We need a mounting kit that carries our fusible plug-in units on a vertical busway in building risers. The heaviest unit is 98 kg, half on each of its two lugs. Its own jaws stop it tipping, so you only take the weight. Some shafts need everything the other way up. Twice that weight mustn't make the kit slide, and contractors may not drill or weld the busway.

The housing is 149 to 153 mm wide over two edge lips, which turn back 15 mm from its front face and are 1.5 to 2.7 mm thick. A ridge up to 40 mm wide and 6 mm high runs down the middle of the face. The unit's lugs are springy sheet, 318 mm apart inside. Their 14.3 mm holes are centred 43.5 mm off the housing face and take 1/2-13 threads with the unit's own nuts. Give those nuts at least 28 mm of thread outside your part, but nothing may stick out while your part passes between the lugs. Don't touch the housing within 25 mm of the lug line. You have 120 mm along the busway, 70 mm out from its face, and 60 mm back beside the housing. Keep it under 2 kg, since one fitter holds it up. Contractors also hang light conduit from half-inch rods, so leave four clear holes, and put our label on the side away from the lugs.

It's for dry indoor shafts, about 2,000 kits a year. It's a plain accessory, so it should be cheap. We're a sheet-metal shop: the press brake has only straight, full-length tools, and there's money for a few small dies but no large ones.

---

**What the kit has to resist**

The unit weighs 98 × 9.81 = 960 N, so each lug brings 480 N along the busway, in either direction. The load acts 43.5 mm off the housing face and tries to tip the kit with 960 × 0.0435 = 42 N m. The slip case is 1.9 kN. With no drilling allowed, the two lips are the only hold.

**Getting across the ridge and up to the lugs**

1. *A channel lies across the housing.* The simplest support is a flat plate with its ends folded out to the lugs. The 6 mm ridge would cut a 4 mm plate in two. A channel can lose its floor there and still be joined by its walls. It is 254 x 57 x 32 mm in 4 mm steel. A cut-out 48 mm long and 14 mm high leaves 18 mm of each wall.

2. *A separate bracket reaches the lug line.* The grip must stay 25 mm away from that line, so the ears stand off to one side of the channel. I could fold them from a longer channel wall and save a joint. On our brake those ears would hang down into the full-length die while the wall is bent. Two simple U-shaped pieces avoid that, and both come from the same 4 mm sheet.

3. *The bracket is 4 mm thick.* Upright, its web rests on the channel's wall and overhangs the end by 31.5 mm: 480 × 31.5 / (52 × 4²/6) = 109 MPa. Upside down it pulls away from the wall and bends from the washer's edge, 68 mm from the lug: 480 × 68 / (57.5 × 4²/6) = 213 MPa. In 3 mm sheet that becomes 378 MPa, above the 355 MPa yield.

4. *Both are structural steel S355, in its forming grade.* It takes tight bends and has the strength that point 3 needs.

5. *The web is deeper at the joining bolts.* Two lobes bring it from 52 to 57.5 mm, so the hole centres lie 16.5 mm from the edge, 1.2 hole diameters. The web's edge clears the housing face by 7 mm at the ridge and by 1.5 mm under the lobes.

**Gripping lips that vary**

6. *Each end has a hook clamp that works as a lever.* Its heel bears on the channel, the bolt pulls in the middle, and a notch presses on the lip's edge. At 20 N m above the nut's running torque, a bolt pulls 20 / (0.2 × 0.0127) = 7.9 kN. The arms are nearly equal, so each lip gets about 3.9 kN.

7. *The clamp bolts slide in slots.* A 12.9 mm square neck in a 20 x 14 mm slot moves 3.5 mm each way and cannot spin, so one spanner is enough. With the play in the clamp's hole, the notch walls stand 147 to 163 mm apart. A sloping tooth draws the clamp in to the lip.

8. *The clamp bolt is 2-1/4 in long.* The 24 mm high clamp must drop more than 15 mm to turn freely behind the lip. Ten turns give 19.5 mm with the nut still fully on. A 2 in bolt would leave 14.1 mm, which is too little.

9. *The clamp is folded sheet.* Milled from solid, it would start as a block of about 170 g and need machine time on 4,000 pieces a year. In 3 mm sheet it weighs about 43 g.

**Letting the unit in, then holding it**

10. *The end bolts live in the ears.* They screw back about 19.7 turns until their tips are flush, the bracket passes between the lugs, and they screw out again. Loose bolts would have to be fed in while the unit hangs on a hoist. A 4 mm ear holds only two threads. A collar drawn 2 mm inward makes it 6 mm, or three threads, with no welded nut. The unit's nut then clamps lug and ear against the bolt's head.

11. *The joining nut sits over the clamp bolt's head.* With the joining bolts 159 mm apart and the clamp bolts 176 mm apart, the nut stops a slack clamp bolt before its neck leaves the slot. The channel is 57 mm wide for this: at 54 mm, with 4 mm walls, a corner of the nut could touch the head of a bolt at the inner end of its slot.

**Making 2,000 a year**

- Channel: punched flat on the turret, with two brake bends. A tie across the cut-out keeps the floor's halves in line for bending and is then milled off. The wall holes lie close to the bends and may go slightly oval, which hanger rods and joining bolts tolerate.
- Bracket: punched, with its collars drawn on the turret, bent, then tapped in a jig. No large die is needed.
- Hook clamp: one small die for outline and hole, a second for both legs.
- Label: PET film cut on a steel-rule die.
- The channel, bracket and clamps are powder coated about 80 microns thick. Threads and bolted seats are masked, because paint creeps under load and the bolts would lose their pull.
- Bought: Grade 5 carriage, hexagon and tap bolts, heavy nuts, spring washers, and all-metal lock nuts for the clamps. All threads are 1/2-13, the size the lugs require. The end bolts have a locking patch.

**Assembly**

1. Drop the clamp bolts through the channel's floor.
2. Slide on the clamps, teeth inward, and run on the lock nuts.
3. Bolt the bracket to the rear wall at 75 N m, its web set on the 7 mm gauge, with washers under the heads and nuts inside the channel.
4. Screw in the end bolts from between the ears.
5. Stick on the label and fold it over the web's edge.

**Check against the brief**

- 98 kg, either way up: to be tested. The web bends at 213 MPa, with some twist on top, as the lugs sit farther out than the joining bolts. In 3 mm steel the weak spot would be the end of the channel's wall, where the web leans with 480 × 79 / 47.5 = 800 N. I estimate 265 MPa there, and 345 MPa if a lug is left unclamped, against 355 MPa. The wall's skin would begin to yield at about 1.35 times the weight. That is too little for a unit hung above people, so the channel is 4 mm thick: 265 × (3/4)² = 149 MPa, and 345 × (3/4)² = 194 MPa with a lug unclamped, for 0.15 kg more. The missing rod holes, the rod load, the web's stiffening, the collar rings and the tests of weight and slip hold up the kit's release.
- No slip at twice the weight: to be tested on a real housing. With friction of 0.2 at flange and lip edge, 2 × 3.9 × 0.2 × 2 = 3.1 kN against 1.9 kN. Against tipping, 7.8 kN × 22 mm = 172 N m holds 2 × 42 = 84 N m. Upside down, though, this load brings the web to 2 × 213 = 426 MPa, above its 355 MPa yield, so the web must be stiffened, within the 2 kg, before the slip test.
- No drilling or welding: met.
- Housing 149 to 153 mm, lips to 2.7 mm: met, with a 3 mm notch, though a 2.7 mm lip rests partly on its 0.5 mm corner radii. On a 1.5 mm lip each leg presses at 1,950 / (3 × 1.5) = 430 MPa, so the edges bed in. The test must include a retightening.
- Ridge 40 x 6 mm: met, with 1 mm to spare under the web, or 0.2 mm if the play in the two bolt holes lets it sit at its lowest. The tolerance of bends and holes can use up that 0.2 mm, so the web must be set on a 7 mm gauge while the joining bolts are tightened.
- Lugs 318 mm apart: met if both bends hold 0.5 degrees, which moves an ear's tip by 0.4 mm; the ears measure 317 mm, and the lugs spring in to meet them.
- Thread outside the ear, 28 mm: met, 38 mm, if the bolt's head seats on the collar. Up to 2.5 pitches under a head may lack full thread, which would leave a 1-1/2 in bolt only 27 mm. The end bolts are 1-3/4 in long, which gives 27 + 6 = 33 mm even then, but takes about 20 turns to screw back. With the head off the collar, the ear's three threads would take the nut's pull, so sample bolts must be tried at 40 N m.
- Housing untouched within 25 mm of the lug line: met, 29 mm.
- Room: met, at 108 mm along, 59 mm out and 53 mm back.
- Mass under 2 kg: met, 1.9 kg (channel 0.65, bracket 0.67, clamps 0.09, fasteners 0.47).
- Four rod holes: missed upside down, met upright with two round and two square in the front wall. The matching rear holes are covered by the bracket, so upside down no rod can hang from the kit. The bracket's web must get four matching holes, which the model doesn't have, with its lobes lengthened to reach under them but stopping short of the ridge, as less than 3 mm of steel would be left below the round ones, and its stress be worked out again. Rods in them would hang on the lugs' side, so it must first be checked that the unit leaves them room. No rod load is rated; one must be worked out, tested on top of the unit's weight and given on the fitting sheet.
- Label away from the lugs: met.
- A few small dies: met.
- Dry indoor shafts: met, with painted steel and zinc-plated fasteners.
- Cheap: not costed. Sheet, shop time and bought parts must still be priced.

The fitting sheet limits the clamp nuts to 20 N m over running torque, as a Grade 5 bolt's full torque would bend the clamps. It also limits the unit's nuts to 40 N m. That pulls 15.7 kN onto a collar ring of 45 mm², about 350 MPa, so there is nothing in hand. The ring must be made wider or the torque lowered, and the sum redone, before release.

design.py (build123d, millimetres) builds the pieces and their assembly, and ends with product, the parts list, where each made piece names the folder of its shop programs. Its other words: bodies: what moves as one, the first standing still; joins: how the copies of a body hold; joints: a tree, each at 0 in the pose drawn; after: joints that move first; holds_by: the pair that keeps a setting, or hand, or load; stops: copies that meet at the end of a range; followers: pushed along until they touch; order: each copy with the way it comes from, and how far; show: about six seconds of the product at work; stands: false if it is held, hung or bolted down; mounted: what a wall, door or bench holds; set: formed after fitting; comes_out: pulls right out; part_of: the larger machine; carries: the load of its use; yearly: how many are made in a year; spec: the ratings, loads, sizes and flows of such a product; turn: leaves its place by turning; tools: tool points with their payload.

FILE: design.py
"""Riser mounting kit for a busway plug-in unit. The busway runs along y, under the channel."""
from math import radians, tan

from build123d import *


# Materials
FILM = "PET"
STEEL = "structural steel S355"  # the forming grade S355MC (EN 10149-2: bends of 0.25 t to 3 mm, 0.5 t to 6)
T = 3  # clamps

# Channel; x from the middle, z from its underside
CHANNEL_L, CHANNEL_W, CHANNEL_H = 254, 57, 32
CHANNEL_T, CHANNEL_R = 4, 2.5
HOLE_Z = 18
ROUND_HOLE, SQUARE_HOLE, PUNCH_R = 16.5, 15, 1
INNER_X, JOIN_X, CLAMP_X, OUTER_X = 37, 79.5, 88, 114.5
SLOT_L, SLOT_W = 20, 14  # the clamp bolt's neck slides to suit the housing, and can't turn
BOLT_HOLE = 13.5  # in the rear wall, the web and the clamps
CUTOUT_L, CUTOUT_H, CUTOUT_R = 48, 14, 3

# Bracket; y from the face that lies on the channel, z from its lower edge
BRACKET_L, BRACKET_H = 317, 52
BRACKET_T, BRACKET_R = 4, 3.5
BRACKET_RISE = 7  # above the channel's underside
EAR_L, EAR_CHAMFER = 51, 6.5
EAR_X = BRACKET_L / 2 - BRACKET_T  # an ear's inner face
END_Y, END_Z = 29, 36.5
COLLAR_BORE, COLLAR_H = 10.8, 2  # drawn inward from each ear and tapped, for three full threads
LOBE_L, LOBE_H = 71, 5.5  # the web is deeper at the joining bolts, for an edge distance of 1.2 holes

# Hook clamp; x from its bolt. A lever: the heel bears on the channel, the notch's floor on the edge of the busway's lip
LIP_H = 15  # lips 1.5 to 2.7 thick, on a housing 149 to 153 wide
CLAMP_W, CLAMP_H, CLAMP_R = 27, 24, 1
HEEL_X, NOTCH_X, NOSE_X = 13, 10.5, 20.5
HEEL_L = 2.5
TAKE_UP = 2  # the legs fall away from heel to notch, and stay clear of the channel on a shallow lip
BITE = 0.3  # the lip meets the notch's floor before the heel meets the channel
NOTCH_Z = CLAMP_H - LIP_H + BITE
NOTCH_W, NOTCH_R = T, 0.5  # the V ends in a flat floor, as narrow as a punch can be
TOOTH_H, TOOTH_TIP, TOOTH_R = 15.5, 4, 1

# Label
LABEL_L, LABEL_FRONT, LABEL_T, LABEL_R = 106, 26.5, 0.15, 3
LABEL_BACK = 7.5  # folded over the web's edge

# Fasteners, 1/2-13 UNC (ASME B1.1)
# The fitting sheet gives 20 N m over running torque for clamp nuts and end bolts, 40 for the unit's nuts, 75 for joining bolts
THREAD, PITCH = 12.7, 25.4 / 13
TIP_CHAMFER, NUT_CHAMFER = 1.2, 0.6
HEX_FACE, HEX_CHAMFER = 0.96, 3  # the bearing face as a share of the flats, and the cone beyond it
HEX_AF, HEAD_H = 19.05, 7.9  # ASME B18.2.1
END_BOLT_L = 44.45  # captive in the tapped ear; the unit's own nut clamps its lug and the ear against the head
JOIN_BOLT_L = 25.4
CLAMP_BOLT_L, DOME_D, DOME_H, NECK, NECK_H = 57.15, 27, 6.7, 12.9, 6.7  # ASME B18.5
NUT_AF, NUT_H, JAM_H = 22, 12.3, 7.5  # ASME B18.2.2
WASHER_D, WASHER_BORE, WASHER_T, WASHER_GAP = 22, 13, 3.2, 0.8  # ASME B18.21.1
JAM_TURN, NUT_TURN = -15, 15

FLOOR_Z = CLAMP_BOLT_L - CHANNEL_T  # the channel's underside
CLAMP_TRAVEL = FLOOR_Z - CLAMP_H  # until the nut leaves its bolt
BOLT_LIFT = 3  # a slack clamp bolt meets the joining nut after 3 to 4, as its flats stand
OPEN_TURNS = 10  # of a clamp nut, to pass the busway's lip
END_TURNS = 20
SIDES = (-1, 1)
ON_EDGE = (Align.CENTER, Align.MIN)


def pair(x, y=0):
    return [(side * x, y) for side in SIDES]


def u_section(width, height, t, r):
    """Sheet bent into a U, by its outside sizes."""
    with BuildSketch() as section:
        Rectangle(width, height, align=ON_EDGE)
        fillet(section.vertices().group_by(Axis.Y)[0], r + t)
        with Locations((0, t)):
            Rectangle(width - 2 * t, height, align=ON_EDGE, mode=Mode.SUBTRACT)
        fillet(section.vertices().group_by(Axis.Y)[1], r)
    return section.sketch


def make_channel():
    with BuildPart() as channel:
        with BuildSketch(Plane.YZ):
            add(u_section(CHANNEL_W, CHANNEL_H, CHANNEL_T, CHANNEL_R))
        extrude(amount=CHANNEL_L / 2, both=True)
        with BuildSketch(Plane.XZ):  # through both walls
            with Locations(pair(INNER_X, HOLE_Z)):
                Circle(ROUND_HOLE / 2)
            with Locations(pair(OUTER_X, HOLE_Z)):
                RectangleRounded(SQUARE_HOLE, SQUARE_HOLE, PUNCH_R)
            RectangleRounded(CUTOUT_L, 2 * CUTOUT_H, CUTOUT_R)
        extrude(amount=CHANNEL_W, both=True, mode=Mode.SUBTRACT)
        for side, hole in zip(SIDES, (ROUND_HOLE, BOLT_HOLE)):  # front wall, rear wall
            with BuildSketch(Plane.XZ), Locations(pair(JOIN_X, HOLE_Z)):
                Circle(hole / 2)
            extrude(amount=CHANNEL_W, dir=(0, side, 0), mode=Mode.SUBTRACT)
        with BuildSketch():  # through the floor
            with Locations(pair(CLAMP_X)):
                RectangleRounded(SLOT_L, SLOT_W, PUNCH_R)
            with Locations(pair(OUTER_X)):
                Circle(ROUND_HOLE / 2)
        extrude(amount=CHANNEL_T, mode=Mode.SUBTRACT)
    return channel.part


def make_bracket():
    with BuildPart() as bracket:
        with BuildSketch():
            add(u_section(BRACKET_L, EAR_L, BRACKET_T, BRACKET_R))
        extrude(amount=BRACKET_H)
        chamfer(bracket.edges().filter_by(Axis.X).group_by(Axis.Y)[-1], EAR_CHAMFER)
        with BuildSketch(Plane.XZ), Locations(pair(JOIN_X, -LOBE_H / 2)):
            Trapezoid(LOBE_L, LOBE_H, 45, rotation=180)
        extrude(amount=-BRACKET_T)
        with BuildSketch(Plane.YZ.offset(EAR_X)), Locations((END_Y, END_Z)):
            Circle((COLLAR_BORE + BRACKET_T) / 2)
        mirror(extrude(amount=-COLLAR_H), Plane.YZ)
        with Locations(Plane.YZ), Locations((END_Y, END_Z)):
            Hole(THREAD / 2)
        with Locations(Plane.XZ), Locations(pair(JOIN_X, HOLE_Z - BRACKET_RISE)):
            Hole(BOLT_HOLE / 2)
    return bracket.part


def make_hook_clamp():
    with BuildPart() as clamp:
        with BuildSketch(Plane.YZ.offset(-HEEL_X)):
            add(u_section(CLAMP_W, CLAMP_H, T, CLAMP_R))
        extrude(amount=HEEL_X + NOSE_X)
        with BuildSketch(Plane.XZ) as notch:
            Polygon((HEEL_L - HEEL_X, CLAMP_H), (NOTCH_X, CLAMP_H - TAKE_UP), (NOTCH_X, NOTCH_Z), (NOTCH_X + NOTCH_W, NOTCH_Z),
                    (NOSE_X - TOOTH_TIP, TOOTH_H), (NOSE_X, TOOTH_H), (NOSE_X, CLAMP_H), align=None)
            fillet(notch.vertices().group_by(Axis.Y)[0], NOTCH_R)
        extrude(amount=CLAMP_W, both=True, mode=Mode.SUBTRACT)
        fillet(clamp.edges().filter_by(Axis.Y).group_by(Axis.Z)[-3], TOOTH_R)
        Hole(BOLT_HOLE / 2)
    return clamp.part


def make_label():
    with BuildPart() as label:
        with BuildSketch(Plane.YZ):
            add(u_section(BRACKET_T + 2 * LABEL_T, LABEL_FRONT, LABEL_T, LABEL_T))
            with Locations((0, LABEL_BACK)):
                Rectangle(BRACKET_T, LABEL_FRONT, align=Align.MIN, mode=Mode.SUBTRACT)
        extrude(amount=LABEL_L / 2, both=True)
        fillet(label.edges().filter_by(Axis.Y).filter_by_position(Axis.Z, LABEL_R, BRACKET_H), LABEL_R)
    return label.part


def hexagon(across_flats, height):
    """A nut's or a head's blank, its corners chamfered from a round bearing face."""
    with BuildPart() as blank:
        with BuildSketch():
            RegularPolygon(across_flats / 2, 6, major_radius=False)
        extrude(amount=height)
        face, rim = HEX_FACE * across_flats / 2, HEX_FACE * across_flats / 2 + HEX_CHAMFER
        drop = HEX_CHAMFER * tan(radians(30))
        with BuildSketch(Plane.XZ):
            Polygon((0, 0), (face, 0), (rim, drop), (rim, height - drop), (face, height), (0, height), align=None)
        revolve(mode=Mode.INTERSECT)
    return blank.part


def make_nut(height):
    with BuildPart() as nut:
        add(hexagon(NUT_AF, height))
        Hole(THREAD / 2)
        chamfer(nut.faces().filter_by(GeomType.CYLINDER).edges().filter_by(GeomType.CIRCLE), NUT_CHAMFER)
    return nut.part


def make_hex_bolt(length):
    with BuildPart() as bolt:
        add(hexagon(HEX_AF, HEAD_H))
        with BuildSketch():
            Circle(THREAD / 2)
        extrude(amount=-length)
        chamfer(bolt.edges().sort_by(Axis.Z)[0], TIP_CHAMFER)
    return bolt.part


def make_clamp_bolt():
    dome_r = (DOME_D**2 / 4 + DOME_H**2) / (2 * DOME_H)
    with BuildPart() as bolt:
        with Locations((0, 0, DOME_H - dome_r)):
            Sphere(dome_r)
        split(bisect_by=Plane.XY)
        with BuildSketch():
            Rectangle(NECK, NECK)
        extrude(amount=-NECK_H)
        with BuildSketch():
            Circle(THREAD / 2)
        extrude(amount=-CLAMP_BOLT_L)
        chamfer(bolt.edges().sort_by(Axis.Z)[0], TIP_CHAMFER)
    return bolt.part


def make_lock_washer():
    with BuildPart() as washer:
        with BuildSketch():
            Circle(WASHER_D / 2)
            Circle(WASHER_BORE / 2, mode=Mode.SUBTRACT)
            Rectangle(WASHER_GAP, WASHER_D, align=ON_EDGE, mode=Mode.SUBTRACT)
        extrude(amount=WASHER_T)
    return washer.part


WEB_Y = CHANNEL_W / 2
BRACKET_Z = FLOOR_Z + BRACKET_RISE
JOIN_Z = FLOOR_Z + HOLE_Z
CLAMP_Z = FLOOR_Z - CLAMP_H
SEAT_X, SEAT_Y, SEAT_Z = EAR_X - COLLAR_H, WEB_Y + END_Y, BRACKET_Z + END_Z  # under an end bolt's head

if __name__ == "__main__":
    clamp, clamp_bolt, clamp_nut = make_hook_clamp(), make_clamp_bolt(), make_nut(JAM_H)
    join_bolt, washer, nut = make_hex_bolt(JOIN_BOLT_L), make_lock_washer(), make_nut(NUT_H)
    end_bolt = make_hex_bolt(END_BOLT_L)
    assembly = Compound(children=[
        Location((0, 0, FLOOR_Z)) * make_channel(),  # Channel-1
        Location((0, WEB_Y, BRACKET_Z)) * make_bracket(),  # Bracket-1
        Location((0, WEB_Y + BRACKET_T / 2, BRACKET_Z + BRACKET_H + 2 * LABEL_T), (0, 180, 0)) * make_label(),  # Label-1
        *[Location((s * CLAMP_X, 0, FLOOR_Z + CHANNEL_T)) * clamp_bolt for s in SIDES],  # Clamp bolt
        *[Location((s * CLAMP_X, 0, CLAMP_Z), (0, 0, 90 + s * 90)) * clamp for s in SIDES],  # Hook clamp
        *[Location((s * CLAMP_X, 0, CLAMP_Z - JAM_H), (0, 0, JAM_TURN)) * clamp_nut for s in SIDES],  # Clamp nut
        *[Location((s * JOIN_X, WEB_Y + BRACKET_T, JOIN_Z), (-90, 0, 180)) * washer for s in SIDES],  # Lock washer
        *[Location((s * JOIN_X, WEB_Y + BRACKET_T + WASHER_T, JOIN_Z), (-90, 0, 0)) * join_bolt for s in SIDES],  # Joining bolt
        *[Location((s * JOIN_X, WEB_Y - CHANNEL_T, JOIN_Z), (90, 0, NUT_TURN)) * nut for s in SIDES],  # Joining nut
        *[Location((s * SEAT_X, SEAT_Y, SEAT_Z), (0, -s * 90, 30)) * end_bolt for s in SIDES],  # End bolt
    ])


def fastener(name, male, start, end, finish="zinc steel"):
    thread = {"male": male, "d": THREAD, "pitch": PITCH, "from": [0, 0, start], "to": [0, 0, end]}
    return {"bought": name, "material": "zinc steel", "finish": finish, "threads": [thread]}


def both(joint, value):
    return {f"left {joint}": value, f"right {joint}": value}


GREY, YELLOW_ZINC = "#999890 paint", "#ddd3bc zinc"
ENDS = [(1, -1, "left"), (2, 1, "right")]
NUT_RANGE, END_RANGE = 360 * CLAMP_TRAVEL / PITCH, 360 * END_BOLT_L / PITCH
UNIT_WEIGHT = 960  # newtons along the riser: a plug-in unit of 98 kg

product = {
    "name": "Busway riser mounting kit",
    "yearly": 2000,
    "part_of": "busway riser",
    "stands": False,
    "mounted": ["Channel-1"],  # the two clamps press it onto the busway, which is not drawn
    "pieces": {
        "Channel": {"folder": "channel", "material": STEEL, "finish": GREY},
        "Bracket": {"folder": "bracket", "material": STEEL, "finish": GREY, "threads": [
            {"male": False, "d": THREAD, "pitch": PITCH, "from": [s * SEAT_X, END_Y, END_Z], "to": [s * BRACKET_L / 2, END_Y, END_Z]}
            for s in SIDES]},
        "Hook clamp": {"folder": "hook_clamp", "material": STEEL, "finish": GREY},
        "Label": {"folder": "label", "material": FILM, "finish": "white plastic", "set": True},
        "Clamp bolt": fastener("carriage bolt 1/2-13 x 2-1/4, ASME B18.5, Grade 5, zinc plated",
                               True, -NECK_H, -CLAMP_BOLT_L),
        "Clamp nut": fastener("heavy hex jam lock nut 1/2-13, all-metal prevailing torque, Grade 5, yellow zinc",
                              False, 0, JAM_H, YELLOW_ZINC),
        "Joining bolt": fastener("hex bolt 1/2-13 x 1, ASME B18.2.1, Grade 5, zinc plated", True, 0, -JOIN_BOLT_L),
        "Joining nut": fastener("heavy hex nut 1/2-13, ASME B18.2.2, Grade 5, zinc plated", False, 0, NUT_H),
        "End bolt": fastener("hex tap bolt 1/2-13 x 1-3/4, full thread, ASME B18.2.1, Grade 5, zinc plated, thread lock patch",
                             True, 0, -END_BOLT_L),
        "Lock washer": {"bought": "spring lock washer 1/2, ASME B18.21.1", "material": "zinc steel", "finish": "zinc steel"},
    },
    "bodies": {
        "frame": ["Channel-1", "Bracket-1"],
        **{f"{end} bolt": [f"Clamp bolt-{n}"] for n, s, end in ENDS},
        **{f"{end} clamp": [f"Hook clamp-{n}"] for n, s, end in ENDS},
        **{f"{end} nut": [f"Clamp nut-{n}"] for n, s, end in ENDS},
        **{f"{end} end bolt": [f"End bolt-{n}"] for n, s, end in ENDS},
    },
    "joins": [["Label-1", "Bracket-1", "glue"]],  # self-adhesive
    "joints": [joint for n, s, end in ENDS for joint in (
        # A slack bolt also floats along its slot, where the tooth's ramp draws it to the lip
        {"name": f"{end} bolt", "type": "slide", "on": "frame", "moves": f"{end} bolt", "at": [s * CLAMP_X, 0, FLOOR_Z],
         "axis": [0, 0, 1], "range": [0, BOLT_LIFT], "after": {f"{end} nut": -360 * OPEN_TURNS},
         "holds_by": [f"Clamp nut-{n}", f"Hook clamp-{n}"]},
        {"name": f"{end} nut", "type": "screw", "on": f"{end} bolt", "moves": f"{end} nut", "at": [s * CLAMP_X, 0, CLAMP_Z],
         "axis": [0, 0, 1], "pitch": PITCH, "range": [-NUT_RANGE, 0], "comes_out": True},
        # The clamp rides on the bolt, rocks on its heel to suit the lip, and comes off after the nut
        {"name": f"{end} clamp", "type": "turn-slide", "on": "frame", "moves": f"{end} clamp", "at": [s * CLAMP_X, 0, CLAMP_Z],
         "axis": [0, 0, 1], "range": {"slide": [-CLAMP_TRAVEL, 0], "turn": [-180, 180]},
         "holds_by": [f"Clamp nut-{n}", f"Hook clamp-{n}"]},
        {"name": f"{end} end bolt", "type": "screw", "on": "frame", "moves": f"{end} end bolt", "at": [s * SEAT_X, SEAT_Y, SEAT_Z],
         "axis": [s, 0, 0], "pitch": PITCH, "range": [-END_RANGE, 0], "comes_out": True})],
    "followers": [{"joint": f"{end} clamp.slide", "between": [f"Hook clamp-{n}", f"Clamp nut-{n}"], "toward": -1}
                  for n, s, end in ENDS],
    "stops": [stop for n, s, end in ENDS for stop in (
        {"joint": f"{end} bolt", "at": 0, "between": [f"Clamp bolt-{n}", "Channel-1"]},
        {"joint": f"{end} clamp.slide", "at": 0, "between": [f"Hook clamp-{n}", "Channel-1"]},
        {"joint": f"{end} end bolt", "at": 0, "between": [f"End bolt-{n}", "Bracket-1"]})],
    "order": [
        {"put": ["Channel-1"]},
        {"put": ["Clamp bolt-1", "Clamp bolt-2"], "from": [0, 0, 1], "travel": 90},
        {"put": ["Hook clamp-1", "Hook clamp-2"], "from": [0, 0, -1], "travel": 60},
        {"put": ["Clamp nut-1", "Clamp nut-2"], "from": [0, 0, -1], "travel": 35},
        {"put": ["Bracket-1"], "from": [0, 1, 0], "travel": 30},
        {"put": ["Lock washer-1", "Lock washer-2"], "from": [0, 1, 0], "travel": 55},
        {"put": ["Joining nut-1", "Joining nut-2"], "from": [0, 0, 1], "travel": 60},  # held in a spanner
        {"put": ["Joining bolt-1", "Joining bolt-2"], "from": [0, 1, 0], "travel": 75},
        *[{"put": [f"End bolt-{n}"], "from": [-s, 0, 0], "travel": 60} for n, s, end in ENDS],
        {"put": ["Label-1"], "from": [0, -1, 0], "travel": 60},
    ],
    "show": [
        {"move": {**both("nut", -360 * OPEN_TURNS), **both("end bolt", -360 * END_TURNS)}, "seconds": 1.8},
        {"move": both("clamp.turn", 90), "seconds": 0.7},
        {"move": both("clamp.turn", 0), "seconds": 0.7},
        {"move": both("nut", 0), "seconds": 1.6},
        {"move": both("end bolt", 0), "seconds": 1.4},
    ],
    # On the riser +y is up, with the bracket on top of the channel
    "carries": [{"on": ["End bolt-1", "End bolt-2"], "newtons": UNIT_WEIGHT, "way": [0, -1, 0]}],
    "spec": {
        "size": [2 * (SEAT_X + END_BOLT_L), CHANNEL_W + EAR_L, BRACKET_Z + BRACKET_H],
        "grams": 1870,
        "loads": [{"on": f"End bolt-{n}", "newtons": UNIT_WEIGHT / 2, "way": [0, 1, 0]} for n, s, end in ENDS],  # upside down
        "use": "indoor",
        "mates": [["End bolt-1", "1/2-13"], ["End bolt-2", "1/2-13"], ["Channel-1", "busway housing flanges"],
                  ["Hook clamp-1", "busway housing lip"], ["Hook clamp-2", "busway housing lip"]],
        # Both clamp nuts are slackened, once the unit is lifted off
        "swap": {"pull": [0, 0, 1], "grip": "Bracket-1", "release": "left nut", "live": False, "tools": True},
        "volts": 600, "amps": 600, "hz": 60, "watts_lost": 0,  # the carried unit's rating; the kit has no circuit
    },
}
